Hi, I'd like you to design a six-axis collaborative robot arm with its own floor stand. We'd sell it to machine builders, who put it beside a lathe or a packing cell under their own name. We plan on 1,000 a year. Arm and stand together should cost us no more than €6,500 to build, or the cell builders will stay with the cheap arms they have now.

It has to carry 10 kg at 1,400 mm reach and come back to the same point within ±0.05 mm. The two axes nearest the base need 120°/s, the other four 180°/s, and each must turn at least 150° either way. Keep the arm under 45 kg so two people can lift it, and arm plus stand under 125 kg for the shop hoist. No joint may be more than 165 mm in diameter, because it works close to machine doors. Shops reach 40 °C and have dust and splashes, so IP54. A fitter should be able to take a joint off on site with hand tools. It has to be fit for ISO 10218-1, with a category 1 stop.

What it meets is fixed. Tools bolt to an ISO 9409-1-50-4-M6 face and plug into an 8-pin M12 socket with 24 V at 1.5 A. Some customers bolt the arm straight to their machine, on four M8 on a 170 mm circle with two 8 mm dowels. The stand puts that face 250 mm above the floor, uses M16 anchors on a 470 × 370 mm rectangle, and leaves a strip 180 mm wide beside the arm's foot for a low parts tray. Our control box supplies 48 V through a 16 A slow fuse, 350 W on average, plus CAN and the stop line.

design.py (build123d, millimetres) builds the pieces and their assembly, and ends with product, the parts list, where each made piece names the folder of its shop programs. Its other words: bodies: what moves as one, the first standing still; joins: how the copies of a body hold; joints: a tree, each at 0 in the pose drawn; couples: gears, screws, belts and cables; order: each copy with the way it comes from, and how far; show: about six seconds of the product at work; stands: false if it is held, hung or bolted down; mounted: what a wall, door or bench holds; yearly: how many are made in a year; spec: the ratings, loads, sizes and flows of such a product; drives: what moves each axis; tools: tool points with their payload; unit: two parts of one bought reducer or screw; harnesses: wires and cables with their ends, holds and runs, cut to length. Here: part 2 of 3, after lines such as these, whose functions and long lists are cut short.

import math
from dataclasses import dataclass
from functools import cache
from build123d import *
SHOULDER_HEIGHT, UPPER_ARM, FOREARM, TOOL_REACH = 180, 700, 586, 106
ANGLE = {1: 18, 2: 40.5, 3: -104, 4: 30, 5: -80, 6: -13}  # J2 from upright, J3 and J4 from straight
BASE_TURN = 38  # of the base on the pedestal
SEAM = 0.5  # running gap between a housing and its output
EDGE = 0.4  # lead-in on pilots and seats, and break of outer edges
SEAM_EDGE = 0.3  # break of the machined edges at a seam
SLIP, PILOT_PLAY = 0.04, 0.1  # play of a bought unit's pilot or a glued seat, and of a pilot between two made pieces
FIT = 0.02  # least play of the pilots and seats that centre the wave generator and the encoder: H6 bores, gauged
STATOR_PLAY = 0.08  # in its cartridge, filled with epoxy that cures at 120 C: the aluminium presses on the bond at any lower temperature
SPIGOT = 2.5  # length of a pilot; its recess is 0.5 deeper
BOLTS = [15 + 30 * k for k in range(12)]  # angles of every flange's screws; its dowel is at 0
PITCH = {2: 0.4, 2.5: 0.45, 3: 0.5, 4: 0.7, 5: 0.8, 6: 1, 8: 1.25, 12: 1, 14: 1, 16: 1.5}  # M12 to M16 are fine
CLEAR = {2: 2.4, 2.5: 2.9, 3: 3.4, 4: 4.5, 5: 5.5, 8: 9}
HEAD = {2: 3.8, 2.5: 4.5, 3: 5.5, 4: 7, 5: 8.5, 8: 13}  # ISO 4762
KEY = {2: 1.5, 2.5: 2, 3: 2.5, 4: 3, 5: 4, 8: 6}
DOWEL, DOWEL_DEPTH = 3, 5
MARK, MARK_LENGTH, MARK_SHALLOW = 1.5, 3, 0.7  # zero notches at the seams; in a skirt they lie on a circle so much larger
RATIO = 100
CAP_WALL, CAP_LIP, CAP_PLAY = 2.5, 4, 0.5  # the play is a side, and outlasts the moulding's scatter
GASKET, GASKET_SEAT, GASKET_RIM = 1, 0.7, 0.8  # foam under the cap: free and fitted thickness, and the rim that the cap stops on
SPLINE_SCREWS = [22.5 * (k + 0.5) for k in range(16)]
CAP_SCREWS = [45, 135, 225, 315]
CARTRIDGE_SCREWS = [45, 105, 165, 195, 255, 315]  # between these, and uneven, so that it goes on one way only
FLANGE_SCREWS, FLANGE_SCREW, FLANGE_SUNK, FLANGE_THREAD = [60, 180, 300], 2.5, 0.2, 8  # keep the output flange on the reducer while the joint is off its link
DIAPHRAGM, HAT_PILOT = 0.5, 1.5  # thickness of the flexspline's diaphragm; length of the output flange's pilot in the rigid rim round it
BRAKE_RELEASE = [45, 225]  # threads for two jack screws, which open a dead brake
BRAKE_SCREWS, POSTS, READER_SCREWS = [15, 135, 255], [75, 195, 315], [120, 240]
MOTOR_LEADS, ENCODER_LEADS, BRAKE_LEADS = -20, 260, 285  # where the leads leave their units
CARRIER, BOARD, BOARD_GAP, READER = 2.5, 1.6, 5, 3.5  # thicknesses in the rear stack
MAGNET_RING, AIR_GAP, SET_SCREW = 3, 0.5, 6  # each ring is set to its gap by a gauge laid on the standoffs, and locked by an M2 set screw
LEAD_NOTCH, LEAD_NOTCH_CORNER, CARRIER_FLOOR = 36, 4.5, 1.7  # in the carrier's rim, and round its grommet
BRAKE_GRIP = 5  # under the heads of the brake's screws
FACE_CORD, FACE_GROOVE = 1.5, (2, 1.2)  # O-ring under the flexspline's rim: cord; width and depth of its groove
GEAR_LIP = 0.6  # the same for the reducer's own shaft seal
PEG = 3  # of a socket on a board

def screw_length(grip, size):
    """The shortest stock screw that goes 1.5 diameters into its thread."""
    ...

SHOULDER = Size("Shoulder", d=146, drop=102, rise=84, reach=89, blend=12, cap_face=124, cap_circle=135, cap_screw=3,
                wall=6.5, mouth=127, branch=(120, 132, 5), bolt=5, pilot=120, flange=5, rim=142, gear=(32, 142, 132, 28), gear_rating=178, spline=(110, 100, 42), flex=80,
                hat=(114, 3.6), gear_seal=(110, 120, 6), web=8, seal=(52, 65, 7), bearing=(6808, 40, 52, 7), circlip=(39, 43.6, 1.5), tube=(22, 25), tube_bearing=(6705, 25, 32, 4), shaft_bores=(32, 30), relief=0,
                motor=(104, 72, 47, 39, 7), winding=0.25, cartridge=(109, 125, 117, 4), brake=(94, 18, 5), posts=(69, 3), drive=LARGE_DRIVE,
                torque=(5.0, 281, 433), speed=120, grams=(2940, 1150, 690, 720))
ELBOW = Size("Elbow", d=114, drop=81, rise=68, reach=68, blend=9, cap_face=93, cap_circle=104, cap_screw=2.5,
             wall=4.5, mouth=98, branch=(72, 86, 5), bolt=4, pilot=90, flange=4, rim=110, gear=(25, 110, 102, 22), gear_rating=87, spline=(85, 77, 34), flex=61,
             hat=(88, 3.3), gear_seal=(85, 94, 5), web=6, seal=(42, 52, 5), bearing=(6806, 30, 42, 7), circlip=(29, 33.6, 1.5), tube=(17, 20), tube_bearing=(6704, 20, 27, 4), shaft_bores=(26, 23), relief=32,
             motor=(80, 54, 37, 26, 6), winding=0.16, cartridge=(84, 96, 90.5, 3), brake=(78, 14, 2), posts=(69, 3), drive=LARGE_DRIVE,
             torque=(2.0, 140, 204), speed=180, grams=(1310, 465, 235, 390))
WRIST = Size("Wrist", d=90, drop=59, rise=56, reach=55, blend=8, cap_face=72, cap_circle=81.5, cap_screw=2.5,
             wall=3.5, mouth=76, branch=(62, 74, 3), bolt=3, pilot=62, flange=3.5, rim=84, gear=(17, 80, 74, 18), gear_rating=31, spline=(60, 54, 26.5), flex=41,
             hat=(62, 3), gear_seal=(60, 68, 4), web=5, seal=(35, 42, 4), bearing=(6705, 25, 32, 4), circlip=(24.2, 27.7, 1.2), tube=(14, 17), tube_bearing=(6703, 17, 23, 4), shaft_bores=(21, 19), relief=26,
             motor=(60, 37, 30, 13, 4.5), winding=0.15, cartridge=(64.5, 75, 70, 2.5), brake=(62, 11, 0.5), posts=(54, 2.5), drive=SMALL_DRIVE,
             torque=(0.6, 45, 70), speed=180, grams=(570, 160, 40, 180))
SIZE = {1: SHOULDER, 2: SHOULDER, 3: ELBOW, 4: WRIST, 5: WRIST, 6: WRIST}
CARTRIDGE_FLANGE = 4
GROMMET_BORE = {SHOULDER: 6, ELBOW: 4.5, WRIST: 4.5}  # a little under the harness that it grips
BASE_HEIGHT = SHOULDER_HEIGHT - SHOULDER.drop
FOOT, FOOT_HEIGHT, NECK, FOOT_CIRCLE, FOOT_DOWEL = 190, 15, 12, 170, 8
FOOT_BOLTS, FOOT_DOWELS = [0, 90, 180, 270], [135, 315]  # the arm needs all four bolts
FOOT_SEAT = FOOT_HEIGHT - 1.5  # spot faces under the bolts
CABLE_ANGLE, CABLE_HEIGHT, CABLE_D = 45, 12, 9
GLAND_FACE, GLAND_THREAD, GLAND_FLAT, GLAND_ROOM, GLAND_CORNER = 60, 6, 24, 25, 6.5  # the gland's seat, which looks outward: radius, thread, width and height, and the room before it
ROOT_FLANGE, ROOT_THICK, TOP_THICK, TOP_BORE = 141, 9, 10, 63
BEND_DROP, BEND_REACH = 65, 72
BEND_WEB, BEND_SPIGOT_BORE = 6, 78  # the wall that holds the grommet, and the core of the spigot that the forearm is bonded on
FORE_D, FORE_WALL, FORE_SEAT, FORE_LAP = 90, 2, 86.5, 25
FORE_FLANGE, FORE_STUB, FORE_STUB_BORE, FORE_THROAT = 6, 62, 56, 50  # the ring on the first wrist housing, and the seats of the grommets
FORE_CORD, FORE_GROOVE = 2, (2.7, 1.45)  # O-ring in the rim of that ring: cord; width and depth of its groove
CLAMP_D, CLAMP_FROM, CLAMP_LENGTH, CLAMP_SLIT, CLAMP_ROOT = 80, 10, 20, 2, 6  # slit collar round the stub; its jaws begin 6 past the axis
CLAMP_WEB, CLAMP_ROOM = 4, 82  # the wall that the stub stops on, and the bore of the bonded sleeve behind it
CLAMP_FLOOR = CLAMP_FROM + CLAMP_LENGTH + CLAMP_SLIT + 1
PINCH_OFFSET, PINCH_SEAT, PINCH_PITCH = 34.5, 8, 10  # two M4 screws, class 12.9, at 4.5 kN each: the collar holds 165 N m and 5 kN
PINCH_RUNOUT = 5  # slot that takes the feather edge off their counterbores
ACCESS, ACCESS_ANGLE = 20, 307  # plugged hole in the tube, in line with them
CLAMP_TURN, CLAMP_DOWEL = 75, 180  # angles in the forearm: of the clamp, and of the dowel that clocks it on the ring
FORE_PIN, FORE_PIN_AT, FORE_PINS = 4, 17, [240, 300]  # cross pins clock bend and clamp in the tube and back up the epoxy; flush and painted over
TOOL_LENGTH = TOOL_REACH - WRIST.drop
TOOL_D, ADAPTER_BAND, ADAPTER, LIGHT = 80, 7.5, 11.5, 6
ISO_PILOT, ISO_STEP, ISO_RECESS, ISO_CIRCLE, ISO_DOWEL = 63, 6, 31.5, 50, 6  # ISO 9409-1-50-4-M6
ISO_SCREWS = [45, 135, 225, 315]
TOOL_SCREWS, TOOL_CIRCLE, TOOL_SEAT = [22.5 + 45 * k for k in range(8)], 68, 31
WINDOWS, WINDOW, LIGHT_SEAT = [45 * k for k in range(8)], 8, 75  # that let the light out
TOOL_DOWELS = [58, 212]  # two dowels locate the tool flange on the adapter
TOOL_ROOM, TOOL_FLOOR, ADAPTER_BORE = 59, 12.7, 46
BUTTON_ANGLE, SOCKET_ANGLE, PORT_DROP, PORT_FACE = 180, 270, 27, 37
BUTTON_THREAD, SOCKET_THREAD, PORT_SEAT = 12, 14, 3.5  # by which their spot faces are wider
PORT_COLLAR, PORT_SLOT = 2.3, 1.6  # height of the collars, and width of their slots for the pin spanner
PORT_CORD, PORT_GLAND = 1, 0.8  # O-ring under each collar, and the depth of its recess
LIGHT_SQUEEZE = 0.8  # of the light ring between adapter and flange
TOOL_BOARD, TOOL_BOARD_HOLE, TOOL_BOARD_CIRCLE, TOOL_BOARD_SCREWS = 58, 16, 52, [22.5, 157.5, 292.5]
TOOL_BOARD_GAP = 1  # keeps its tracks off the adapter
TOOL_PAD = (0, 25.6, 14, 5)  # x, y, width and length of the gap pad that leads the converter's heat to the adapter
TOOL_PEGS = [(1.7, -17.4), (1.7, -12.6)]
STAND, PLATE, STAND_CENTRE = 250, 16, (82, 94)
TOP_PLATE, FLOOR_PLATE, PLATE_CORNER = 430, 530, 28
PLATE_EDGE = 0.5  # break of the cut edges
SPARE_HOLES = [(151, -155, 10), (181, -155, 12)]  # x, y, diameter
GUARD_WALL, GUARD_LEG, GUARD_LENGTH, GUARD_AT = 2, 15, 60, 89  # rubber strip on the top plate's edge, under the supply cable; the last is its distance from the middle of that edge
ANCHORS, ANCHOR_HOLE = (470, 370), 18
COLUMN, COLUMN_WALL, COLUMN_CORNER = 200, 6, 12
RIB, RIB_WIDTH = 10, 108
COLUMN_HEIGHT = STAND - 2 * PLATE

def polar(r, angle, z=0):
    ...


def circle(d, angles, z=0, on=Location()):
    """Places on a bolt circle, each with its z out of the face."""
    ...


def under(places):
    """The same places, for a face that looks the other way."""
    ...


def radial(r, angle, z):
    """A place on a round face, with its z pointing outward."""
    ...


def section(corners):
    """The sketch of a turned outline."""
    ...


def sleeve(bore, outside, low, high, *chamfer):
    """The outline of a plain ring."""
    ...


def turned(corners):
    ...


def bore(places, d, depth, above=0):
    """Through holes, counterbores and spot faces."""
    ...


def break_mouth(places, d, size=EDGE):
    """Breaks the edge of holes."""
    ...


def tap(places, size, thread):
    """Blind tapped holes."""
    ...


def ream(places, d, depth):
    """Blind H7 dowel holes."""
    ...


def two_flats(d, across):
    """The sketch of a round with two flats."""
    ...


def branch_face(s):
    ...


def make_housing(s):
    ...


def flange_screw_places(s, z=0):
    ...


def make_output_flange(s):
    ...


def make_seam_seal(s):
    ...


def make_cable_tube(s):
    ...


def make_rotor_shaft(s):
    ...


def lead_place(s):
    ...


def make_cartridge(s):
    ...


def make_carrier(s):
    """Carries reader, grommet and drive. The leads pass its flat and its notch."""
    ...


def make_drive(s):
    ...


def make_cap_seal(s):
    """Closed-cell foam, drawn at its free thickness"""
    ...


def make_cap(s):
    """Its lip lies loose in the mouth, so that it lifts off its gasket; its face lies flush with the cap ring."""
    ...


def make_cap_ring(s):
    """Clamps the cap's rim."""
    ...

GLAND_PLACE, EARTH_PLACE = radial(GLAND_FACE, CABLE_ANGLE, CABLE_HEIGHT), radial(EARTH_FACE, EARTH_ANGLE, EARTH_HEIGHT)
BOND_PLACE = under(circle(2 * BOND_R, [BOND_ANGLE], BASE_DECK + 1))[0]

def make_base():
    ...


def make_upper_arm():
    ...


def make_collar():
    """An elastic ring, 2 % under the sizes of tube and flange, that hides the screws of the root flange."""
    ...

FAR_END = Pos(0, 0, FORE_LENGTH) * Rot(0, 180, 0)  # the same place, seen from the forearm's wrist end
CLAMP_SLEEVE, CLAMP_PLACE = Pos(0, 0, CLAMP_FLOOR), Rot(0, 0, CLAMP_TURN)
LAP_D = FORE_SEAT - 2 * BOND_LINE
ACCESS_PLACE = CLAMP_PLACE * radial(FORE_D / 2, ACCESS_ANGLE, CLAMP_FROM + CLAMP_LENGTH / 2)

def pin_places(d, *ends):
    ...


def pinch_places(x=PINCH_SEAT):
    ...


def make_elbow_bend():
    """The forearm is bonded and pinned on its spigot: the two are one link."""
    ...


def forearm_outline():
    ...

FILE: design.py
@cache
def make_forearm():
    with BuildPart() as tube:
        revolve(section(forearm_outline()), Axis.Z)
        bore(pin_places(FORE_D, CLAMP_SLEEVE, FAR_END), FORE_PIN, 2 * FORE_WALL, above=1)
        bore([ACCESS_PLACE], ACCESS, 3 * FORE_WALL, above=1)
    return tube.part


def ring_outline():
    """Pilot in the housing, flange, stub"""
    pilot, rim, stub, hole = (WRIST.branch[0] - PILOT_PLAY) / 2, LAP_D / 2, (FORE_STUB - PILOT_PLAY) / 2, FORE_STUB_BORE / 2
    return [(hole, -SPIGOT, EDGE), (pilot, -SPIGOT, EDGE), (pilot, 0), (rim, 0, EDGE), (rim, FORE_FLANGE, EDGE), (stub, FORE_FLANGE, 1.5), (stub, CLAMP_FLOOR, 1), (hole, CLAMP_FLOOR, EDGE)]


def ring_groove():
    """Diameter, from and to."""
    return LAP_D - 2 * FORE_GROOVE[1], (FORE_FLANGE - FORE_GROOVE[0]) / 2, (FORE_FLANGE + FORE_GROOVE[0]) / 2


@cache
def make_forearm_ring():
    """Screwed to the first wrist housing in the open. Its stub then goes into the forearm's clamp."""
    groove, low, high = ring_groove()
    with BuildPart() as ring:
        revolve(section(ring_outline()), Axis.Z)
        revolve(section(sleeve(groove, FORE_D, low, high)), Axis.Z, mode=Mode.SUBTRACT)
        bore(circle(WRIST.branch[1], BOLTS, FORE_FLANGE), CLEAR[3], FORE_FLANGE)
        bore(circle(WRIST.branch[1], [0], FORE_FLANGE), DOWEL + 0.05, FORE_FLANGE)
        bore(circle(WRIST.branch[1], [CLAMP_DOWEL], FORE_FLANGE), DOWEL, FORE_FLANGE)
    return ring.part


def clamp_outline():
    """Collar, web, and the sleeve that is bonded and pinned in the forearm"""
    hole, collar, lap, room, throat = FORE_STUB / 2, CLAMP_D / 2, LAP_D / 2, CLAMP_ROOM / 2, FORE_THROAT / 2
    back, end = CLAMP_FLOOR + CLAMP_WEB, CLAMP_FLOOR + FORE_LAP
    return [(hole, CLAMP_FROM, EDGE), (collar, CLAMP_FROM, EDGE), (collar, CLAMP_FLOOR), (lap, CLAMP_FLOOR, EDGE), (lap, end, EDGE), (room, end, EDGE), (room, back, 2),
            (throat, back, EDGE), (throat, CLAMP_FLOOR, EDGE), (hole, CLAMP_FLOOR)]


@cache
def make_forearm_clamp():
    """Two screws draw its jaws shut on the stub, and a dowel clocks it: the wrist comes off with the elbow shut."""
    with BuildPart() as clamp:
        revolve(section(clamp_outline()), Axis.Z)
        with Locations((0, -CLAMP_ROOT, CLAMP_FROM)):
            Box(CLAMP_SLIT, CLAMP_D, CLAMP_LENGTH, align=(Align.CENTER, Align.MAX, Align.MIN), mode=Mode.SUBTRACT)
        with Locations((0, -CLAMP_ROOT, CLAMP_FROM + CLAMP_LENGTH)):
            Box(FORE_D, CLAMP_D, CLAMP_SLIT, align=(Align.CENTER, Align.MAX, Align.MIN), mode=Mode.SUBTRACT)
        bore(pinch_places(), HEAD[4] + 0.5, 0, above=CLAMP_D / 2)
        with BuildSketch(Plane.XZ.offset(PINCH_OFFSET)), Locations([(PINCH_SEAT + CLAMP_D / 4, place.position.Z) for place in pinch_places()]):
            SlotOverall(CLAMP_D / 2, PINCH_RUNOUT)
        extrude(amount=CLAMP_D / 2, mode=Mode.SUBTRACT)
        bore(pinch_places(), CLEAR[4], PINCH_SEAT)
        bore(pinch_places(0), 4, CLAMP_D / 2)
        ream(under(circle(WRIST.branch[1], [CLAMP_DOWEL - CLAMP_TURN], CLAMP_FROM)), DOWEL + 0.05, DOWEL_DEPTH + 1)
        bore(pin_places(FORE_SEAT, CLAMP_PLACE.inverse() * CLAMP_SLEEVE), FORE_PIN, 4)
    return clamp.part


def adapter_outline():
    return [(ADAPTER_BORE / 2, -ADAPTER, EDGE), (TOOL_D / 2, -ADAPTER), (WRIST.d / 2, -ADAPTER_BAND), (WRIST.d / 2, 0, EDGE), (WRIST.pilot / 2, 0, EDGE),
            (WRIST.pilot / 2, -SPIGOT - 0.5), (ADAPTER_BORE / 2, -SPIGOT - 0.5, EDGE)]


@cache
def make_tool_adapter():
    with BuildPart() as adapter:
        revolve(section(adapter_outline()), Axis.Z)
        bore(circle(WRIST.gear[2], BOLTS) + circle(TOOL_CIRCLE, TOOL_SCREWS), 3, ADAPTER)
        ream(circle(WRIST.gear[2], [0]) + under(circle(TOOL_CIRCLE - 2, TOOL_DOWELS, -ADAPTER)), DOWEL, DOWEL_DEPTH)
        tap(under(circle(TOOL_BOARD_CIRCLE, [-a for a in TOOL_BOARD_SCREWS], -ADAPTER)), 2, 4.5)
        bore(circle(WRIST.d, [BUTTON_ANGLE]), MARK, MARK_LENGTH)
    return adapter.part


def tool_flange_outline():
    body, pilot, room, face = TOOL_D / 2, ISO_PILOT / 2 - 0.01, TOOL_ROOM / 2, -TOOL_LENGTH
    return [(0, face + ISO_STEP), (ISO_RECESS / 2, face + ISO_STEP), (ISO_RECESS / 2, face, EDGE), (pilot, face, EDGE), (pilot, face + ISO_STEP), (body, face + ISO_STEP, 1),
            (body, -ADAPTER - LIGHT, SEAM_EDGE), (LIGHT_SEAT / 2, -ADAPTER - LIGHT), (LIGHT_SEAT / 2, -ADAPTER, EDGE), (room, -ADAPTER, EDGE), (room, face + TOOL_FLOOR), (0, face + TOOL_FLOOR)]


BUTTON_PLACE, SOCKET_PLACE = radial(PORT_FACE, BUTTON_ANGLE, -PORT_DROP), radial(PORT_FACE, SOCKET_ANGLE, -PORT_DROP)


@cache
def make_tool_flange():
    with BuildPart() as flange:
        revolve(section(tool_flange_outline()), Axis.Z)
        tap(under(circle(ISO_CIRCLE, ISO_SCREWS, -TOOL_LENGTH)), 6, 8)
        ream(under(circle(ISO_CIRCLE, [BUTTON_ANGLE], -TOOL_LENGTH)), ISO_DOWEL, 7)
        break_mouth(under(circle(ISO_CIRCLE, ISO_SCREWS + [BUTTON_ANGLE], -TOOL_LENGTH)), ISO_DOWEL)
        bore(circle(TOOL_CIRCLE, TOOL_SCREWS, -ADAPTER), CLEAR[3], TOOL_LENGTH)
        bore(circle(TOOL_CIRCLE, TOOL_SCREWS, -TOOL_SEAT), 6, TOOL_LENGTH)
        ream(circle(TOOL_CIRCLE - 2, TOOL_DOWELS, -ADAPTER), DOWEL + 0.05, DOWEL_DEPTH)
        with Locations([radial(TOOL_CIRCLE / 2, a, -ADAPTER) for a in WINDOWS]):
            Box(2 * (LIGHT - 1), WINDOW, 14, mode=Mode.SUBTRACT)
        for place, thread in ((BUTTON_PLACE, BUTTON_THREAD), (SOCKET_PLACE, SOCKET_THREAD)):
            bore([place], thread, 10)
            bore([place], thread + PORT_SEAT, 0, above=4)
    return flange.part


def light_ring_outline():
    inside, outside, height = LIGHT_SEAT / 2, TOOL_D / 2 - 0.2, LIGHT + LIGHT_SQUEEZE
    return [(inside + 0.1, 0), (outside, 0), (outside - 0.1, height), (inside, height)]


@cache
def make_light_ring():
    """Opal silicone, drawn at its free height: it spreads the light and seals the windows."""
    return turned(light_ring_outline())


@cache
def make_tool_board():
    with BuildPart() as board:
        revolve(section(sleeve(TOOL_BOARD_HOLE, TOOL_BOARD, 0, BOARD)), Axis.Z)
        bore(circle(TOOL_BOARD_CIRCLE, TOOL_BOARD_SCREWS, BOARD), 2.2, BOARD)
        bore([Pos(*peg, BOARD) for peg in TOOL_PEGS], PEG, BOARD)
    return board.part


# ================================================================ pedestal
ON_PLATE = Pos(-STAND_CENTRE[0], -STAND_CENTRE[1], PLATE) * Rot(0, 0, BASE_TURN)  # the base, seen from the top plate


@cache
def make_top_plate():
    with BuildPart() as plate:
        with BuildSketch():
            RectangleRounded(TOP_PLATE, TOP_PLATE, PLATE_CORNER)
        extrude(amount=PLATE)
        chamfer(plate.faces().filter_by(Plane.XY).edges(), PLATE_EDGE)
        bore(circle(FOOT_CIRCLE, FOOT_BOLTS, on=ON_PLATE), 8, PLATE)
        bore(circle(FOOT_CIRCLE, FOOT_DOWELS, on=ON_PLATE), FOOT_DOWEL, FOOT_DOWEL)
        for x, y, d in SPARE_HOLES:
            bore([Pos(x, y, PLATE)], d, PLATE)
            break_mouth([Pos(x, y, PLATE)], d, PLATE_EDGE)
    return plate.part


@cache
def make_floor_plate():
    with BuildPart() as plate:
        with BuildSketch():
            RectangleRounded(FLOOR_PLATE, FLOOR_PLATE, 2 * PLATE_CORNER)
            with GridLocations(*ANCHORS, 2, 2):
                Circle(ANCHOR_HOLE / 2, mode=Mode.SUBTRACT)
        extrude(amount=PLATE)
        underside, top = plate.faces().filter_by(Plane.XY).sort_by(Axis.Z)
        chamfer(underside.outer_wire().edges() + top.edges(), PLATE_EDGE)
    return plate.part


@cache
def make_column():
    with BuildPart() as column:
        with BuildSketch():
            RectangleRounded(COLUMN, COLUMN, COLUMN_CORNER)
            RectangleRounded(COLUMN - 2 * COLUMN_WALL, COLUMN - 2 * COLUMN_WALL, COLUMN_CORNER - COLUMN_WALL, mode=Mode.SUBTRACT)
        extrude(amount=COLUMN_HEIGHT)
    return column.part


@cache
def make_rib():
    with BuildPart() as rib:
        with BuildSketch():
            Rectangle(RIB_WIDTH, COLUMN_HEIGHT, align=Align.MIN)
        extrude(amount=RIB)
    return rib.part


# ================================================================ bought units
def raceway(s, play):
    """The vee of the crossed rollers, from the hat up to their seal."""
    r, middle, depth = s.spline[0] / 2 + 0.5 - play, s.flange + 1.5 + s.gear[3] / 2, s.bolt - 0.5
    return [(r, s.flange + s.hat[1] + 25 * play), (r, middle - depth), (r + depth, middle), (r, middle + depth), (r, s.z_ring - s.gear_seal[2])]


@cache
def make_flexspline(s):
    """The output: the hat-shaped flexspline (cup, diaphragm and rigid rim) with the outer ring of the crossed-roller bearing."""
    flex, hat, rim, seal, race = s.flex / 2, s.hat[0] / 2, s.gear[1] / 2, s.gear_seal[1] / 2, raceway(s, 0)[::-1]
    brim, seat = s.flange + s.hat[1], s.z_ring - s.gear_seal[2]
    with BuildPart() as part:
        revolve(section([(flex, brim - DIAPHRAGM), (hat, brim - DIAPHRAGM), (hat, s.flange), (rim, s.flange), (rim, s.z_ring, EDGE), (seal, s.z_ring), (seal, seat),
                         *race, (flex + 0.8, brim), (flex + 0.8, s.z_gear - 1), (flex, s.z_gear - 1)]), Axis.Z)
        bore(flange_screw_places(s, s.flange), FLANGE_SCREW, FLANGE_THREAD)
        bore(circle(s.gear[2], BOLTS, s.z_ring), CLEAR[s.bolt], s.gear[3])
        bore(under(circle(s.gear[2], [0], s.flange)), DOWEL + 0.05, DOWEL_DEPTH)
    return part.part


@cache
def make_circular_spline(s):
    """The rigid ring with the inner ring of the crossed-roller bearing."""
    teeth, rim, race = s.flex / 2 + 0.9, (s.spline[0] - FIT) / 2, raceway(s, 0.04)
    with BuildPart() as part:
        revolve(section([(teeth + 1, race[0][1]), *race, (rim, race[-1][1]), (rim, s.z_gear, EDGE), (teeth, s.z_gear), (teeth, s.z_ring), (teeth + 1, s.z_ring)]), Axis.Z)
        bore(circle(s.spline[1], SPLINE_SCREWS, s.z_gear), s.bolt, 2.5 * s.bolt)
    return part.part


@cache
def make_wave_generator(s):
    """The cam in its flexible bearing, drawn round"""
    with BuildPart() as part:
        revolve(section(sleeve(0, s.flex - 0.1, s.z_ring, s.z_gear - 1, EDGE)), Axis.Z)
        revolve(section(sleeve(0.83 * s.flex, 0.93 * s.flex, s.z_gear - 2.5, s.z_gear)), Axis.Z, mode=Mode.SUBTRACT)
        extrude(two_flats(s.cam_seat, s.cam_flats), s.z_gear, mode=Mode.SUBTRACT)
        bore([Pos(0, 0, s.z_gear - 1)], s.cam_seat, 1.5)
    return part.part


@cache
def make_stator(s):
    """A laminated stack with twelve tooth coils."""
    outside, hole, _, stack, ends = s.motor
    with BuildPart() as stator:
        revolve(section(sleeve(hole, outside - STATOR_PLAY, 0, stack)), Axis.Z)
        coil = revolve(section(sleeve(hole + 2, outside - 6, -ends, stack + ends, 1.5)), Axis.Z, 26, mode=Mode.PRIVATE)
        add([Rot(0, 0, MOTOR_LEADS - 13 + 30 * k) * coil for k in range(12)])
    return stator.part


@cache
def make_rotor(s):
    """A steel yoke with ten surface magnets."""
    _, gap, hole, stack, _ = s.motor
    with BuildPart() as rotor:
        revolve(section(sleeve(hole, gap - 4, -1, stack + 1)), Axis.Z)
        magnet = revolve(section(sleeve(gap - 5, gap - 1, 0, stack)), Axis.Z, 30, mode=Mode.PRIVATE)
        add([Rot(0, 0, 3 + 36 * k) * magnet for k in range(10)])
    return rotor.part


def ball_track(bearing, play):
    """The inner ring's outside with its groove, from below upward."""
    _, hole, outside, width = bearing
    r = hole / 2 + (outside - hole) / 6 + play
    return [(r, 0.3), (r, 0.3 * width), (r - 0.1 * width, 0.5 * width), (r, 0.7 * width), (r, width - 0.3)]


@cache
def make_inner_ring(bearing):
    hole, width, track = bearing[1] / 2, bearing[3], ball_track(bearing, 0)
    return turned([(hole, 0, 0.3), (track[0][0] - 0.1, 0), *track, (track[0][0] - 0.1, width), (hole, width, 0.3)])


@cache
def make_outer_ring(bearing):
    """With the balls and seals, which lie back from its faces."""
    _, hole, outside, width = bearing
    land = outside / 2 - (outside - hole) / 6
    return turned([(land, 0.3), (land, 0), (outside / 2, 0, 0.3), (outside / 2, width, 0.3), (land, width), (land, width - 0.3), *ball_track(bearing, 0.03)[::-1]])


@cache
def make_wave_spring(s):
    """Its fitted room, drawn 0.15 into bearing and output flange; 2.5 high when free"""
    outside = s.bearing[2] / 2 - 0.2
    return turned([(outside - 1.6, 0.75), (outside, -0.15), (outside, 0.25), (outside - 1.6, 1.15)])


@cache
def make_circlip(s):
    """A flat snap ring without lugs, type SW."""
    groove, outside, thick = s.circlip
    with BuildPart() as ring:
        revolve(section(sleeve(groove, outside, 0, thick)), Axis.Z, 345)
    return ring.part


@cache
def make_lip_seal(seal, grip=0.02):
    """Its rim is drawn as fitted, and is 0.2 larger when free. grip: by how much its lip is drawn into the shaft"""
    shaft, outside, width = seal[0] / 2, seal[1] / 2, seal[2]
    return turned([(outside - 1, 0), (outside, 0), (outside, width), (shaft + 1, width), (shaft - grip, 1.6), (shaft - grip, 1), (shaft + 1.3, 0.4), (shaft + 1.8, width - 1.2), (outside - 1, width - 1.2)])


@cache
def make_brake(s):
    """Magnet body with springs, armature and cover plate; its spigot holds the rear bearing's outer ring on its shoulder."""
    outside, thick, _ = s.brake
    hole, room, spigot, disc, size = s.circlip[1] / 2 + 0.6, s.bearing[1] / 2 + 4, (s.bearing[2] - SLIP) / 2, s.posts[0] / 2 - 4, s.posts[1]
    with BuildPart() as brake:
        revolve(section([(hole, -1), (spigot, -1, 0.3), (spigot, 0), (outside / 2, 0, EDGE), (outside / 2, thick, EDGE), (room, thick), (room, thick - 1.5),
                         (disc, thick - 1.5), (disc, thick - 3.7), (room, thick - 3.7), (room, 2), (hole, 2)]), Axis.Z)
        bore(circle(s.posts[0], BRAKE_SCREWS, thick), CLEAR[size], thick)
        bore(circle(s.posts[0], BRAKE_SCREWS, thick), HEAD[size] + 0.5, thick - BRAKE_GRIP)
        bore(circle(s.posts[0], POSTS, thick), size, 7)
        bore(circle(s.posts[0], BRAKE_RELEASE, thick), size, 3.7)
    return brake.part

@cache
def make_brake_disc(s):
    thick = s.brake[1]
    with BuildPart() as disc:
        revolve(section(sleeve(0, s.posts[0] - 9, thick - 3.6, thick - 1.6)), Axis.Z)
        revolve(section(sleeve(0, s.bearing[1] + 6, thick - 7, thick - 0.5)), Axis.Z)
        extrude(two_flats(s.disc_seat, s.disc_flats), thick, mode=Mode.SUBTRACT)
    return disc.part


def set_screw_places(s):
    """Where the set screws of the motor ring and of the output ring bear."""
    return [radial((s.ring_seat - FIT) / 2, 0, MAGNET_RING / 2), radial((s.tube[1] - FIT) / 2, 0, 1.5 * MAGNET_RING + AIR_GAP)]


@cache
def make_motor_ring(s):
    """The outer magnet ring, on a dished hub at the end of the rotor shaft. A key passes it to the output ring's set screw."""
    hole, track, top, (own, other) = s.ring_seat / 2, s.hub / 2 + 5, 2 * MAGNET_RING + AIR_GAP, set_screw_places(s)
    with BuildPart() as ring:
        revolve(section([(hole, 0), (track + 4, 0), (track + 4, top), (track, top), (track, MAGNET_RING), (hole, MAGNET_RING)]), Axis.Z)
        bore([own], 2, 1, above=track)
        bore([other], 1.4, 0, above=track)
    return ring.part


@cache
def make_output_ring(s):
    """The inner magnet ring, on the cable tube beside its bearing."""
    with BuildPart() as ring:
        revolve(section(sleeve(s.tube[1], s.hub + 8, MAGNET_RING + AIR_GAP, 2 * MAGNET_RING + AIR_GAP)), Axis.Z)
        bore(set_screw_places(s)[1:], 2, 1, above=s.hub)
    return ring.part


@cache
def make_reader(s):
    with BuildPart() as reader:
        revolve(section(sleeve(s.hub, s.reader, -READER, 0)), Axis.Z)
        bore(circle(s.reader_circle, READER_SCREWS), 2, READER)
    return reader.part


def post_length(s):
    return s.z_carrier - s.z_brake - s.brake[1]


def post_thread(length):
    return min(7, length - 1)


@cache
def make_standoff(size, length):
    with BuildPart() as post:
        with BuildSketch():
            RegularPolygon(HEAD[size] / 2, 6, major_radius=False)
        extrude(amount=length)
        revolve(section(sleeve(0, size, -6, 0)), Axis.Z)
        bore([Pos(0, 0, length)], size, post_thread(length))
    return post.part


@cache
def make_grommet(d, harness, sheet=0):
    """A split rubber bush, 3 % over its seat, that grips the harness. In a sheet it has a second lip."""
    hole, seat = harness / 2, 1.03 * d / 2
    lip = [(seat + 0.9, -sheet), (seat, -sheet)] if sheet else [(seat, -3)]
    return turned([(hole, -4, 0.5), (d / 2 - 0.3, -4), *lip, (seat, 0), (seat + 1.5, 0), (seat + 1.5, 1.5), (hole, 1.5, 0.8)])


@cache
def make_lead_bush(s):
    hole, seat, wall = s.motor[4] / 2, 1.05 * s.lead_hole / 2, (s.cartridge[0] - s.motor[0]) / 2
    return turned([(hole, -wall), (seat, -wall, 0.5), (seat, 0), (seat + 1, 0), (seat + 1, 1), (hole, 1, 0.5)])


@cache
def make_access_plug():
    """A soft blind grommet, 3 % over its hole, drawn as it lies on the tube."""
    r, seat = FORE_D / 2, FORE_SEAT / 2
    with BuildPart() as plug:
        for d, inner, outer in ((ACCESS + 3, r, r + 0.6), (1.03 * ACCESS, seat, r), (ACCESS + 1.5, seat - 1, seat)):
            add(turned(sleeve(2 * inner, 2 * outer, 0, FORE_D)) & ACCESS_PLACE * turned(sleeve(0, d, -10, 5)))
    return plug.part


@cache
def make_gap_pad(s):
    """Drawn at its free thickness: the power switches press it 0.5 down."""
    x, y, width, length = s.drive.bridge
    with BuildPart() as pad:
        with BuildSketch(), Locations((x, y)):
            Rectangle(width, length)
        extrude(amount=BOARD_GAP - 0.5)
    return pad.part


@cache
def make_tool_gap_pad():
    """Drawn at its free thickness: the tool board presses it 0.25 down."""
    x, y, width, length = TOOL_PAD
    with BuildPart() as pad:
        with BuildSketch(), Locations((x, y)):
            Rectangle(width, length)
        extrude(amount=TOOL_BOARD_GAP + 0.25)
    return pad.part


@cache
def make_o_ring(mean, cord):
    with BuildPart() as ring:
        Torus(mean / 2, cord / 2)
    return ring.part


@cache
def make_screw(size, length):
    """ISO 4762."""
    with BuildPart() as screw:
        revolve(section([(0, -length), (size / 2, -length, 0.12 * size), (size / 2, 0), (HEAD[size] / 2, 0), (HEAD[size] / 2, size, 0.1 * size), (0, size)]), Axis.Z)
        with BuildSketch(Plane.XY.offset(size)):
            RegularPolygon(KEY[size] / 2, 6, major_radius=False)
        extrude(amount=-0.55 * size, mode=Mode.SUBTRACT)
    return screw.part


@cache
def make_sunk_screw(size, length):
    """ISO 10642."""
    with BuildPart() as screw:
        revolve(section([(0, -length), (size / 2, -length, 0.1 * size), (size / 2, -0.62 * size), (1.12 * size, 0), (0, 0)]), Axis.Z)
        with BuildSketch():
            RegularPolygon((KEY[size] - 0.5) / 2, 6, major_radius=False)
        extrude(amount=-0.44 * size, mode=Mode.SUBTRACT)
    return screw.part


@cache
def make_set_screw(size, length):
    """ISO 4026."""
    with BuildPart() as screw:
        revolve(section([(0, -length), (size / 2, -length, 0.12 * size), (size / 2, 0), (0, 0)]), Axis.Z)
        with BuildSketch():
            RegularPolygon(0.45 * size / 2, 6, major_radius=False)
        extrude(amount=-0.6 * size, mode=Mode.SUBTRACT)
    return screw.part


@cache
def make_dowel(d, length):
    return turned(sleeve(0, d, 0, length, 0.3))


@cache
def make_washer(hole, outside, thick):
    return turned(sleeve(hole, outside, 0, thick))


@cache
def make_cable_guard():
    """A rubber U strip. Its z points out of the plate's edge, and x up."""
    with BuildPart() as guard:
        with Locations((0, 0, GUARD_WALL)):
            Box(PLATE + 2 * GUARD_WALL, GUARD_LENGTH, GUARD_LEG + GUARD_WALL, align=(Align.CENTER, Align.CENTER, Align.MAX))
        fillet(guard.edges().filter_by(Axis.Y).group_by(Axis.Z)[-1], 1.5)
        Box(PLATE, GUARD_LENGTH, GUARD_LEG, align=(Align.CENTER, Align.CENTER, Align.MAX), mode=Mode.SUBTRACT)
    return guard.part


@cache
def make_gland():
    """M16 x 1.5 to EN 62444. Its dome looks outward and seals on the whole jacket; behind the seal it earths the screen."""
    with BuildPart() as gland:
        revolve(section([(0, -GLAND_THREAD), (8, -GLAND_THREAD, 0.8), (8, 10), (9.2, 10), (9.2, 24, 3), (0, 24)]), Axis.Z)
        for low, high in ((0, 5), (10, 18)):
            with BuildSketch(Plane.XY.offset(low)):
                RegularPolygon(19 / 2, 6, major_radius=False)
            extrude(amount=high - low)
        bore([Pos(0, 0, 24)], CABLE_D, 24 + GLAND_THREAD)
    return gland.part


def port_shell(thread, length, front):
    """A threaded body with a round collar, which has a recess for its O-ring and two slots for a pin spanner."""
    r, collar, gland = thread / 2, (thread + PORT_SEAT) / 2 - 0.1, thread / 2 + 1.2 * PORT_CORD
    with BuildPart() as shell:
        revolve(section([(0, -length), (r, -length, 0.5), (r, PORT_GLAND), (gland, PORT_GLAND), (gland, 0), (collar, 0), (collar, PORT_COLLAR, 0.3), *front]), Axis.Z)
        with Locations((0, 0, PORT_COLLAR)), GridLocations(0, 2 * collar, 1, 2):
            Box(PORT_SLOT, 4, 1.8, mode=Mode.SUBTRACT)
    return shell.part


@cache
def make_tool_socket():
    """The shell of an M12 socket to IEC 61076-2-101."""
    return port_shell(SOCKET_THREAD, 10, [(6, PORT_COLLAR), (6, -7), (0, -7)])


@cache
def make_socket_insert():
    """Eight contacts, A-coded."""
    with BuildPart() as insert:
        revolve(section([(0, -7), (6, -7), (6, 2.3), (5.5, 2.3), (5.5, -6), (4.1, -6), (4.1, 1.5), (0, 1.5)]), Axis.Z)
        bore(circle(5.5, [30 + 50 * k for k in range(7)], 1.5) + [Pos(0, 0, 1.5)], 0.9, 5)
    return insert.part


@cache
def make_button():
    return port_shell(BUTTON_THREAD, 11, [(4.8, PORT_COLLAR), (4.8, 1), (4.2, 1), (4.2, 2.5, 0.4), (0, 2.5)])


# ================================================================ where everything stands
PEDESTAL = Pos(*STAND_CENTRE)
GUARD_PLACE = PEDESTAL * radial(TOP_PLATE / 2, 180, STAND - PLATE / 2) * Pos(0, GUARD_AT, 0)
BASE = Pos(0, 0, STAND) * Rot(0, 0, BASE_TURN)
OUTPUT, HOUSING = {}, {}  # the two sides of each joint. J1 and J2 stand on their outputs; the others carry theirs
OUTPUT[1] = BASE * Pos(0, 0, BASE_HEIGHT)
HOUSING[1] = OUTPUT[1] * Rot(0, 0, 90 + ANGLE[1])
OUTPUT[2] = HOUSING[1] * branch_face(SHOULDER)
HOUSING[2] = OUTPUT[2] * Rot(0, 0, 90 + ANGLE[2])
UPPER = HOUSING[2] * branch_face(SHOULDER)
HOUSING[3] = HOUSING[2] * Pos(UPPER_ARM, 0, SHOULDER.drop - ELBOW.drop) * Rot(0, 0, 180)
OUTPUT[3] = HOUSING[3] * Rot(0, 0, 180 + ANGLE[3])
HOUSING[4] = OUTPUT[3] * Pos(FOREARM, 0, WRIST.drop - BEND_DROP) * Rot(0, 180, 0)
FORE = HOUSING[4] * branch_face(WRIST)
for j in (4, 5):
    OUTPUT[j] = HOUSING[j] * Rot(0, 0, ANGLE[j] - 90)
    HOUSING[j + 1] = OUTPUT[j] * branch_face(WRIST).inverse()
TOOL = OUTPUT[6] = HOUSING[6] * Rot(0, 0, ANGLE[6])
TOOL_BOARD_PLACE = TOOL * Pos(0, 0, -ADAPTER - TOOL_BOARD_GAP) * Rot(180, 0, 0)
UNDER_ELBOW = HOUSING[3] * branch_face(ELBOW)
FORE_GROMMETS = under([FORE * CLAMP_SLEEVE, FORE * FAR_END * Pos(0, 0, -BEND_WEB)])  # each is reached from its end of the link


def at(*heights):
    return [Pos(0, 0, z) for z in heights]


def threads(places, size, depth, male=False):
    return [{"male": male, "d": size, "pitch": PITCH[size], "from": p.position, "to": (p * Pos(0, 0, -depth)).position} for p in places]


WHITE, ORANGE = "#f1f1ee paint", "#ee4f17 plastic"
CASTING = {"material": "aluminium A356", "finish": WHITE}
BAR = {"material": "aluminium 6061-T6", "finish": "aluminium"}
STEEL = {"material": "steel", "finish": "steel"}
C45 = {"material": "steel C45", "finish": "chrome"}
SPRING = {"material": "spring steel", "finish": "steel", "flexible": True}
RUBBER = {"material": "rubber NBR", "finish": "black rubber"}
SILICONE = {"material": "silicone", "finish": "#9fb4c8 plastic"}
WELDED = {"material": "mild steel S235", "finish": "#25242a paint"}


@cache
def module(s):
    """The parts list of one joint. For each piece: the side that carries it, its shape, its places there."""
    def made(folder, **words):
        return {"folder": f"{s.name.lower()}_{folder}", **words}

    def screws(side, size, grip, places, length=None):
        length = length or screw_length(grip, size)
        return side, lambda s: make_screw(size, length), places, {"bought": f"ISO4762 M{size}x{length}"}

    def standoffs(length, z):
        return "housing", lambda s: make_standoff(post, length), circle(post_circle, POSTS, z), {
            "bought": f"hexagon standoff M{post} x {length:g}, male-female", "material": "brass", "finish": "brass",
            "threads": threads(at(0), post, 6, male=True) + threads(at(length), post, post_thread(length))}

    def magnet_ring(side, make, place):
        return side, make, at(s.z_rings), {**encoder, **BAR, "threads": threads([place * Pos(0, 0, SET_SCREW + 2)], 2, SET_SCREW + 2)}

    reducer = {"bought": f"strain wave reducer, hollow hat type with sealed crossed-roller bearing, size {s.gear[0]}, {RATIO}:1, high-torque series, rated {s.gear_rating} Nm", **STEEL}
    motor = {"bought": f"frameless motor {s.motor[0]} x {s.motor[3]}, 48 V, {s.torque[0]} Nm, {s.winding} Nm/A", "material": "steel"}
    brake = {"bought": f"spring-applied disc brake {s.brake[0]} x {s.brake[1]}, 48 V, {s.brake[2]} Nm, held open by 12 V, with release threads", "material": "steel", "finish": "blackened steel"}
    encoder = {"bought": f"dual absolute magnetic ring encoder, 19 bit, 3.3 V, bore {s.tube[1]}"}
    bearing = {"bought": "ball bearing {}-2RS, {} x {} x {}".format(*s.bearing), **STEEL}
    tube_bearing = {"bought": "ball bearing {}-2Z, {} x {} x {}".format(*s.tube_bearing), **STEEL}
    gear_g, stator_g, rotor_g, brake_g = s.grams
    post_circle, post = s.posts
    brake_top = s.z_brake + s.brake[1]
    return {
        "dowel": ("output", lambda s: make_dowel(DOWEL, 12), circle(s.gear[2], [0], -DOWEL_DEPTH), {"bought": "ISO2338 3x12"}),
        "output flange": ("output", make_output_flange, at(0), made("output_flange", **(C45 if s is SHOULDER else BAR))),
        "cable tube": ("output", make_cable_tube, at(0), made("cable_tube", **BAR)),
        "output grommet": ("output", lambda s: make_grommet(s.tube[0], GROMMET_BORE[s]), under(at(-SPIGOT)), {"bought": f"split cable grommet {s.tube[0]} x {GROMMET_BORE[s]}", **RUBBER}),
        "flange seal": ("output", lambda s: make_o_ring(s.face_seal, FACE_CORD), at(s.flange - FACE_GROOVE[1] / 2), {"bought": f"ORING {s.face_seal - FACE_CORD:g}x{FACE_CORD}"}),
        "flange screw": ("output", lambda s: make_sunk_screw(FLANGE_SCREW, 10), flange_screw_places(s, FLANGE_SUNK), {"bought": f"ISO10642 M{FLANGE_SCREW}x10"}),
        "seam seal": ("housing", make_seam_seal, at(SEAM), made("seam_seal", **RUBBER)),
        "flexspline": ("output", make_flexspline, at(0), {**reducer, "grams": round(0.465 * gear_g), "threads": threads(flange_screw_places(s, s.flange), FLANGE_SCREW, FLANGE_THREAD)}),
        "gear seal": ("output", lambda s: make_lip_seal(s.gear_seal, GEAR_LIP), at(s.z_ring - s.gear_seal[2]), {**reducer, **RUBBER, "grams": round(0.005 * gear_g)}),
        "output screw": screws("output", s.bolt, s.z_ring, circle(s.gear[2], BOLTS, s.z_ring)),
        "front bearing": ("output", lambda s: make_outer_ring(s.bearing), at(s.z_front), bearing),
        "rotor shaft": ("rotor", make_rotor_shaft, at(0), made("rotor_shaft", material="alloy steel 42CrMo4", finish="blackened steel")),
        "wave generator": ("rotor", make_wave_generator, at(0), {**reducer, "grams": round(0.08 * gear_g)}),
        "bearing inner ring": ("rotor", lambda s: make_inner_ring(s.bearing), at(s.z_front, s.z_fixed), bearing),
        "circlip": ("rotor", make_circlip, at(s.z_fixed + s.bearing[3]), {"bought": f"circlip without lugs, SW {s.bearing[1]} x {s.circlip[2]}", **SPRING}),
        "rotor": ("rotor", make_rotor, at(s.z_stack), {**motor, "finish": "nickel", "grams": rotor_g}),
        "brake disc": ("rotor", make_brake_disc, at(s.z_brake), {**brake, "grams": round(0.07 * brake_g)}),
        "motor encoder ring": magnet_ring("rotor", make_motor_ring, set_screw_places(s)[0]),
        "output encoder ring": magnet_ring("tube", make_output_ring, set_screw_places(s)[1]),
        **{f"{ring} set screw": (side, lambda s: make_set_screw(2, SET_SCREW), [Pos(0, 0, s.z_rings) * place * Pos(0, 0, SET_SCREW)], {"bought": f"ISO4026 M2x{SET_SCREW}"})
           for ring, side, place in zip(("motor", "output"), ("rotor", "tube"), set_screw_places(s))},
        "tube bearing inner ring": ("tube", lambda s: make_inner_ring(s.tube_bearing), at(s.z_carrier - READER), tube_bearing),
        "tube bearing": ("housing", lambda s: make_outer_ring(s.tube_bearing), at(s.z_carrier - READER), tube_bearing),
        "circular spline": ("housing", make_circular_spline, at(0), {**reducer, "grams": round(0.45 * gear_g), "threads": threads(circle(s.spline[1], SPLINE_SCREWS, s.z_gear), s.bolt, 2.5 * s.bolt)}),
        "housing": ("housing", make_housing, at(0), made("housing", **CASTING)),
        "lip seal": ("housing", lambda s: make_lip_seal(s.seal), at(s.z_gear), {"bought": "radial shaft seal {} x {} x {}".format(*s.seal), **RUBBER}),
        "spline screw": screws("housing", s.bolt, s.web, circle(s.spline[1], SPLINE_SCREWS, s.z_web)),
        "cartridge": ("housing", make_cartridge, at(0), made("cartridge", **BAR)),
        "stator": ("housing", make_stator, at(s.z_stack), {**motor, "finish": "copper", "grams": stator_g}),
        "lead bush": ("housing", make_lead_bush, [lead_place(s)], {"bought": f"cable grommet {s.lead_hole} x {s.motor[4]}", **RUBBER}),
        "cartridge screw": screws("housing", s.cartridge[3], CARTRIDGE_FLANGE, circle(s.cartridge[2], CARTRIDGE_SCREWS, s.z_seat + CARTRIDGE_FLANGE), 10),
        "rear bearing": ("housing", lambda s: make_outer_ring(s.bearing), at(s.z_fixed), bearing),
        "wave spring": ("output", make_wave_spring, under(at(s.z_front)), {"bought": f"wave spring washer for a {s.bearing[2]} bearing, {2 * s.bearing[1]} N", **SPRING}),
        "brake": ("housing", make_brake, at(s.z_brake), {**brake, "grams": round(0.93 * brake_g), "threads": threads(circle(post_circle, POSTS, s.brake[1]), post, 7)}),
        "brake screw": screws("housing", post, BRAKE_GRIP, circle(post_circle, BRAKE_SCREWS, s.z_brake + BRAKE_GRIP)),
        "standoff": standoffs(post_length(s), brake_top),
        "carrier": ("housing", make_carrier, at(s.z_carrier), made("carrier", **BAR)),
        "spacer": standoffs(BOARD_GAP, s.z_carrier + CARRIER),  # they hold the carrier, so that the reader keeps its zero when the drive is changed
        "encoder reader": ("housing", make_reader, at(s.z_carrier), {**encoder, "material": "FR4", "finish": "black plastic", "threads": threads(circle(s.reader_circle, READER_SCREWS), 2, READER)}),
        "reader screw": screws("housing", 2, CARRIER, circle(s.reader_circle, READER_SCREWS, s.z_carrier + CARRIER)),
        "carrier grommet": ("housing", lambda s: make_grommet(s.grommet_seat, GROMMET_BORE[s], CARRIER_FLOOR), at(s.z_carrier + CARRIER),
                            {"bought": f"split cable grommet {s.grommet_seat} x {GROMMET_BORE[s]} for sheet", **RUBBER}),
        "gap pad": ("housing", make_gap_pad, at(s.z_carrier + CARRIER), {"bought": "self-adhesive thermal gap pad {} x {}, conductivity 6".format(*s.drive.bridge[2:]), **SILICONE}),
        "drive": ("housing", make_drive, at(s.z_board), {"folder": {SHOULDER: "large_drive", ELBOW: "elbow_drive", WRIST: "small_drive"}[s], "material": "FR4", "finish": "green plastic"}),
        "drive screw": screws("housing", post, 0, circle(post_circle, POSTS, s.z_board + BOARD), 5),
        "cap seal": ("housing", make_cap_seal, at(s.top - (GASKET + GASKET_SEAT) / 2), made("cap_seal", material="foam", finish="black rubber")),
        "cap": ("housing", make_cap, at(s.top), made("cap", material="ABS", finish="#f1f1ee plastic")),
        "cap ring": ("housing", make_cap_ring, at(s.top + CAP_WALL), made("cap_ring", material="ABS", finish=ORANGE)),
        "cap screw": ("housing", lambda s: make_sunk_screw(s.cap_screw, 10), circle(s.cap_circle, CAP_SCREWS, s.top + 2 * CAP_WALL), {"bought": f"ISO10642 M{s.cap_screw}x10", "finish": "stainless steel"}),
    }


def fitted(s, piece):
    """All copies of a piece in the joints of this size, from the base out. What is on the cable tube turns with the output, but is set at any angle."""
    side, make, places, _ = module(s)[piece]
    return [(OUTPUT if side == "output" else HOUSING)[j] * place * make(s) for j in SIZE if SIZE[j] is s for place in places]


if __name__ == "__main__":
    assembly = Compound(children=[
        PEDESTAL * make_floor_plate(),  # Floor plate-1
        PEDESTAL * Pos(0, 0, PLATE) * make_column(),  # Column-1
        *[PEDESTAL * Rot(0, 0, 90 * k) * Pos(COLUMN / 2, RIB / 2, PLATE) * Rot(90, 0, 0) * make_rib() for k in range(4)],  # Rib
        PEDESTAL * Pos(0, 0, STAND - PLATE) * make_top_plate(),  # Top plate-1
        GUARD_PLACE * make_cable_guard(),  # Cable guard-1
        *[place * make_dowel(FOOT_DOWEL, 16) for place in circle(FOOT_CIRCLE, FOOT_DOWELS, -8, BASE)],  # Foot dowel
        BASE * make_base(),  # Base-1
        *[place * make_screw(8, 25) for place in circle(FOOT_CIRCLE, FOOT_BOLTS, FOOT_SEAT, BASE)],  # Foot bolt
        BASE * GLAND_PLACE * make_gland(),  # Cable gland-1
        *[BASE * place * make_washer(4.3, 8, 0.8) for place in (EARTH_PLACE, BOND_PLACE)],  # Earth washer
        *[BASE * place * Pos(0, 0, 0.8) * make_screw(4, 8) for place in (EARTH_PLACE, BOND_PLACE)],  # Earth screw
        UPPER * make_upper_arm(),  # Upper arm-1
        UPPER * make_collar(),  # Collar-1
        *[place * make_screw(5, 20) for place in circle(SHOULDER.branch[1], BOLTS, ROOT_THICK, UPPER)],  # Root screw
        *[place * make_screw(5, 20) for place in circle(ELBOW.branch[1], BOLTS, TOP_THICK, UNDER_ELBOW)],  # Upper arm screw
        UNDER_ELBOW * under(at(-SPIGOT))[0] * make_grommet(TOP_BORE, GROMMET_BORE[SHOULDER]),  # Upper arm grommet-1
        OUTPUT[3] * make_elbow_bend(),  # Elbow bend-1
        *[FORE * place * Pos(0, 0, -8.05) * make_dowel(FORE_PIN, 8) for place in pin_places(FORE_D, CLAMP_SLEEVE, FAR_END)],  # Forearm pin
        *[place * make_grommet(FORE_THROAT, GROMMET_BORE[ELBOW]) for place in FORE_GROMMETS],  # Forearm grommet
        FORE * make_forearm(),  # Forearm-1
        FORE * CLAMP_PLACE * make_forearm_clamp(),  # Forearm clamp-1
        *[FORE * CLAMP_PLACE * place * make_screw(4, 20) for place in pinch_places()],  # Pinch screw
        FORE * make_access_plug(),  # Access plug-1
        FORE * make_forearm_ring(),  # Forearm ring-1
        FORE * Pos(0, 0, FORE_FLANGE / 2) * make_o_ring(ring_groove()[0] + FORE_CORD - 0.4, FORE_CORD),  # Forearm seal-1
        *[place * make_screw(3, 12) for place in circle(WRIST.branch[1], BOLTS, FORE_FLANGE, FORE)],  # Forearm screw
        *[HOUSING[j] * branch_face(SIZE[j]) * Pos(SIZE[j].branch[1] / 2, 0, -DOWEL_DEPTH) * make_dowel(DOWEL, 8) for j in (2, 3, 4)],  # Link dowel
        FORE * Pos(polar(WRIST.branch[1] / 2, CLAMP_DOWEL, 0.5)) * make_dowel(DOWEL, 14),  # Forearm dowel-1
        TOOL * make_tool_adapter(),  # Tool adapter-1
        *[place * make_dowel(DOWEL, 8) for place in circle(TOOL_CIRCLE - 2, TOOL_DOWELS, DOWEL_DEPTH - ADAPTER - 8, TOOL)],  # Tool dowel
        *[place * make_washer(2.2, 4, TOOL_BOARD_GAP) for place in circle(TOOL_BOARD_CIRCLE, TOOL_BOARD_SCREWS, -TOOL_BOARD_GAP, TOOL_BOARD_PLACE)],  # Tool board spacer
        TOOL_BOARD_PLACE * Pos(0, 0, -TOOL_BOARD_GAP) * make_tool_gap_pad(),  # Tool gap pad-1
        TOOL_BOARD_PLACE * make_tool_board(),  # Tool board-1
        *[place * make_screw(2, 6) for place in circle(TOOL_BOARD_CIRCLE, TOOL_BOARD_SCREWS, BOARD, TOOL_BOARD_PLACE)],  # Tool board screw
        TOOL * Pos(0, 0, -ADAPTER - LIGHT - LIGHT_SQUEEZE / 2) * make_light_ring(),  # Light ring-1
        TOOL * make_tool_flange(),  # Tool flange-1
        *[place * make_screw(3, 25) for place in under(circle(TOOL_CIRCLE, TOOL_SCREWS, -TOOL_SEAT, TOOL))],  # Tool screw
        TOOL * SOCKET_PLACE * make_tool_socket(),  # Tool socket-1
        TOOL * SOCKET_PLACE * make_socket_insert(),  # Socket insert-1
        TOOL * BUTTON_PLACE * make_button(),  # Guide button-1
        TOOL * SOCKET_PLACE * Pos(0, 0, PORT_GLAND / 2) * make_o_ring(SOCKET_THREAD + PORT_CORD, PORT_CORD),  # Socket seal-1
        TOOL * BUTTON_PLACE * Pos(0, 0, PORT_GLAND / 2) * make_o_ring(BUTTON_THREAD + PORT_CORD, PORT_CORD),  # Button seal-1
        *fitted(SHOULDER, "dowel"),  # Shoulder dowel
        *fitted(SHOULDER, "output flange"),  # Shoulder output flange
        *fitted(SHOULDER, "cable tube"),  # Shoulder cable tube
        *fitted(SHOULDER, "output grommet"),  # Shoulder output grommet
        *fitted(SHOULDER, "flange seal"),  # Shoulder flange seal
        *fitted(SHOULDER, "seam seal"),  # Shoulder seam seal
        *fitted(SHOULDER, "flexspline"),  # Shoulder flexspline
        *fitted(SHOULDER, "gear seal"),  # Shoulder gear seal
        *fitted(SHOULDER, "flange screw"),  # Shoulder flange screw
        *fitted(SHOULDER, "output screw"),  # Shoulder output screw
        *fitted(SHOULDER, "front bearing"),  # Shoulder front bearing
        *fitted(SHOULDER, "rotor shaft"),  # Shoulder rotor shaft
        *fitted(SHOULDER, "wave generator"),  # Shoulder wave generator
        *fitted(SHOULDER, "bearing inner ring"),  # Shoulder bearing inner ring
        *fitted(SHOULDER, "circlip"),  # Shoulder circlip
        *fitted(SHOULDER, "rotor"),  # Shoulder rotor
        *fitted(SHOULDER, "brake disc"),  # Shoulder brake disc
        *fitted(SHOULDER, "motor encoder ring"),  # Shoulder motor encoder ring
        *fitted(SHOULDER, "output encoder ring"),  # Shoulder output encoder ring
        *fitted(SHOULDER, "motor set screw"),  # Shoulder motor set screw
        *fitted(SHOULDER, "output set screw"),  # Shoulder output set screw
        *fitted(SHOULDER, "tube bearing inner ring"),  # Shoulder tube bearing inner ring
        *fitted(SHOULDER, "tube bearing"),  # Shoulder tube bearing
        *fitted(SHOULDER, "circular spline"),  # Shoulder circular spline
        *fitted(SHOULDER, "housing"),  # Shoulder housing
        *fitted(SHOULDER, "lip seal"),  # Shoulder lip seal
        *fitted(SHOULDER, "spline screw"),  # Shoulder spline screw
        *fitted(SHOULDER, "cartridge"),  # Shoulder cartridge
        *fitted(SHOULDER, "stator"),  # Shoulder stator
        *fitted(SHOULDER, "lead bush"),  # Shoulder lead bush
        *fitted(SHOULDER, "cartridge screw"),  # Shoulder cartridge screw
        *fitted(SHOULDER, "rear bearing"),  # Shoulder rear bearing
        *fitted(SHOULDER, "wave spring"),  # Shoulder wave spring
        *fitted(SHOULDER, "brake"),  # Shoulder brake
        *fitted(SHOULDER, "brake screw"),  # Shoulder brake screw
        *fitted(SHOULDER, "standoff"),  # Shoulder standoff
        *fitted(SHOULDER, "carrier"),  # Shoulder carrier
        *fitted(SHOULDER, "spacer"),  # Shoulder spacer
        *fitted(SHOULDER, "encoder reader"),  # Shoulder encoder reader
        *fitted(SHOULDER, "reader screw"),  # Shoulder reader screw
        *fitted(SHOULDER, "carrier grommet"),  # Shoulder carrier grommet
        *fitted(SHOULDER, "gap pad"),  # Shoulder gap pad
        *fitted(SHOULDER, "drive"),  # Shoulder drive
        *fitted(SHOULDER, "drive screw"),  # Shoulder drive screw
        *fitted(SHOULDER, "cap seal"),  # Shoulder cap seal
        *fitted(SHOULDER, "cap"),  # Shoulder cap
        *fitted(SHOULDER, "cap ring"),  # Shoulder cap ring
        *fitted(SHOULDER, "cap screw"),  # Shoulder cap screw
        *fitted(ELBOW, "dowel"),  # Elbow dowel
        *fitted(ELBOW, "output flange"),  # Elbow output flange
        *fitted(ELBOW, "cable tube"),  # Elbow cable tube
        *fitted(ELBOW, "output grommet"),  # Elbow output grommet
        *fitted(ELBOW, "flange seal"),  # Elbow flange seal
        *fitted(ELBOW, "seam seal"),  # Elbow seam seal
        *fitted(ELBOW, "flexspline"),  # Elbow flexspline
        *fitted(ELBOW, "gear seal"),  # Elbow gear seal
        *fitted(ELBOW, "flange screw"),  # Elbow flange screw
        *fitted(ELBOW, "output screw"),  # Elbow output screw
        *fitted(ELBOW, "front bearing"),  # Elbow front bearing
        *fitted(ELBOW, "rotor shaft"),  # Elbow rotor shaft
        *fitted(ELBOW, "wave generator"),  # Elbow wave generator
        *fitted(ELBOW, "bearing inner ring"),  # Elbow bearing inner ring
        *fitted(ELBOW, "circlip"),  # Elbow circlip
        *fitted(ELBOW, "rotor"),  # Elbow rotor
        *fitted(ELBOW, "brake disc"),  # Elbow brake disc
        *fitted(ELBOW, "motor encoder ring"),  # Elbow motor encoder ring
        *fitted(ELBOW, "output encoder ring"),  # Elbow output encoder ring
        *fitted(ELBOW, "motor set screw"),  # Elbow motor set screw
        *fitted(ELBOW, "output set screw"),  # Elbow output set screw
        *fitted(ELBOW, "tube bearing inner ring"),  # Elbow tube bearing inner ring
        *fitted(ELBOW, "tube bearing"),  # Elbow tube bearing
        *fitted(ELBOW, "circular spline"),  # Elbow circular spline
        *fitted(ELBOW, "housing"),  # Elbow housing
        *fitted(ELBOW, "lip seal"),  # Elbow lip seal
        *fitted(ELBOW, "spline screw"),  # Elbow spline screw
        *fitted(ELBOW, "cartridge"),  # Elbow cartridge
        *fitted(ELBOW, "stator"),  # Elbow stator
        *fitted(ELBOW, "lead bush"),  # Elbow lead bush
        *fitted(ELBOW, "cartridge screw"),  # Elbow cartridge screw
        *fitted(ELBOW, "rear bearing"),  # Elbow rear bearing
        *fitted(ELBOW, "wave spring"),  # Elbow wave spring
        *fitted(ELBOW, "brake"),  # Elbow brake
        *fitted(ELBOW, "brake screw"),  # Elbow brake screw
        *fitted(ELBOW, "standoff"),  # Elbow standoff
        *fitted(ELBOW, "carrier"),  # Elbow carrier
        *fitted(ELBOW, "spacer"),  # Elbow spacer
        *fitted(ELBOW, "encoder reader"),  # Elbow encoder reader
        *fitted(ELBOW, "reader screw"),  # Elbow reader screw
        *fitted(ELBOW, "carrier grommet"),  # Elbow carrier grommet
        *fitted(ELBOW, "gap pad"),  # Elbow gap pad
        *fitted(ELBOW, "drive"),  # Elbow drive
        *fitted(ELBOW, "drive screw"),  # Elbow drive screw
        *fitted(ELBOW, "cap seal"),  # Elbow cap seal
        *fitted(ELBOW, "cap"),  # Elbow cap
        *fitted(ELBOW, "cap ring"),  # Elbow cap ring
        *fitted(ELBOW, "cap screw"),  # Elbow cap screw
        *fitted(WRIST, "dowel"),  # Wrist dowel
        *fitted(WRIST, "output flange"),  # Wrist output flange
        *fitted(WRIST, "cable tube"),  # Wrist cable tube
        *fitted(WRIST, "output grommet"),  # Wrist output grommet

        *fitted(WRIST, "flange seal"),  # Wrist flange seal
        *fitted(WRIST, "seam seal"),  # Wrist seam seal
        *fitted(WRIST, "flexspline"),  # Wrist flexspline
        *fitted(WRIST, "gear seal"),  # Wrist gear seal
        *fitted(WRIST, "flange screw"),  # Wrist flange screw
        *fitted(WRIST, "output screw"),  # Wrist output screw
        *fitted(WRIST, "front bearing"),  # Wrist front bearing
        *fitted(WRIST, "rotor shaft"),  # Wrist rotor shaft
        *fitted(WRIST, "wave generator"),  # Wrist wave generator
        *fitted(WRIST, "bearing inner ring"),  # Wrist bearing inner ring
        *fitted(WRIST, "circlip"),  # Wrist circlip
        *fitted(WRIST, "rotor"),  # Wrist rotor
        *fitted(WRIST, "brake disc"),  # Wrist brake disc
        *fitted(WRIST, "motor encoder ring"),  # Wrist motor encoder ring
        *fitted(WRIST, "output encoder ring"),  # Wrist output encoder ring
        *fitted(WRIST, "motor set screw"),  # Wrist motor set screw
        *fitted(WRIST, "output set screw"),  # Wrist output set screw
        *fitted(WRIST, "tube bearing inner ring"),  # Wrist tube bearing inner ring
        *fitted(WRIST, "tube bearing"),  # Wrist tube bearing
        *fitted(WRIST, "circular spline"),  # Wrist circular spline
        *fitted(WRIST, "housing"),  # Wrist housing
        *fitted(WRIST, "lip seal"),  # Wrist lip seal
        *fitted(WRIST, "spline screw"),  # Wrist spline screw
        *fitted(WRIST, "cartridge"),  # Wrist cartridge
        *fitted(WRIST, "stator"),  # Wrist stator
        *fitted(WRIST, "lead bush"),  # Wrist lead bush
        *fitted(WRIST, "cartridge screw"),  # Wrist cartridge screw
        *fitted(WRIST, "rear bearing"),  # Wrist rear bearing
        *fitted(WRIST, "wave spring"),  # Wrist wave spring
        *fitted(WRIST, "brake"),  # Wrist brake
        *fitted(WRIST, "brake screw"),  # Wrist brake screw
        *fitted(WRIST, "standoff"),  # Wrist standoff
        *fitted(WRIST, "carrier"),  # Wrist carrier
        *fitted(WRIST, "spacer"),  # Wrist spacer
        *fitted(WRIST, "encoder reader"),  # Wrist encoder reader
        *fitted(WRIST, "reader screw"),  # Wrist reader screw
        *fitted(WRIST, "carrier grommet"),  # Wrist carrier grommet
        *fitted(WRIST, "gap pad"),  # Wrist gap pad
        *fitted(WRIST, "drive"),  # Wrist drive
        *fitted(WRIST, "drive screw"),  # Wrist drive screw
        *fitted(WRIST, "cap seal"),  # Wrist cap seal
        *fitted(WRIST, "cap"),  # Wrist cap
        *fitted(WRIST, "cap ring"),  # Wrist cap ring
        *fitted(WRIST, "cap screw"),  # Wrist cap screw
    ])


# ================================================================ the product
def copies(j, *pieces):
    """The names of these pieces' copies in joint j."""
    s = SIZE[j]
    before = sum(SIZE[k] is s for k in range(1, j))
    return [f"{s.name} {piece}-{before * count + k + 1}" for piece in pieces for count in [len(module(s)[piece][2])] for k in range(count)]


def one(j, piece):
    return copies(j, piece)[0]


def several(piece, count):
    return [f"{piece}-{k + 1}" for k in range(count)]


def side(j, which):
    return copies(j, *(piece for piece, row in module(SIZE[j]).items() if row[0].replace("tube", "output") == which))


def point(frame, *xyz):
    return [round(v, 3) for v in (frame * Pos(*xyz)).position]


def way(frame, x=0, y=0, z=1):
    return list(((frame * Pos(x, y, z)).position - frame.position).normalized())
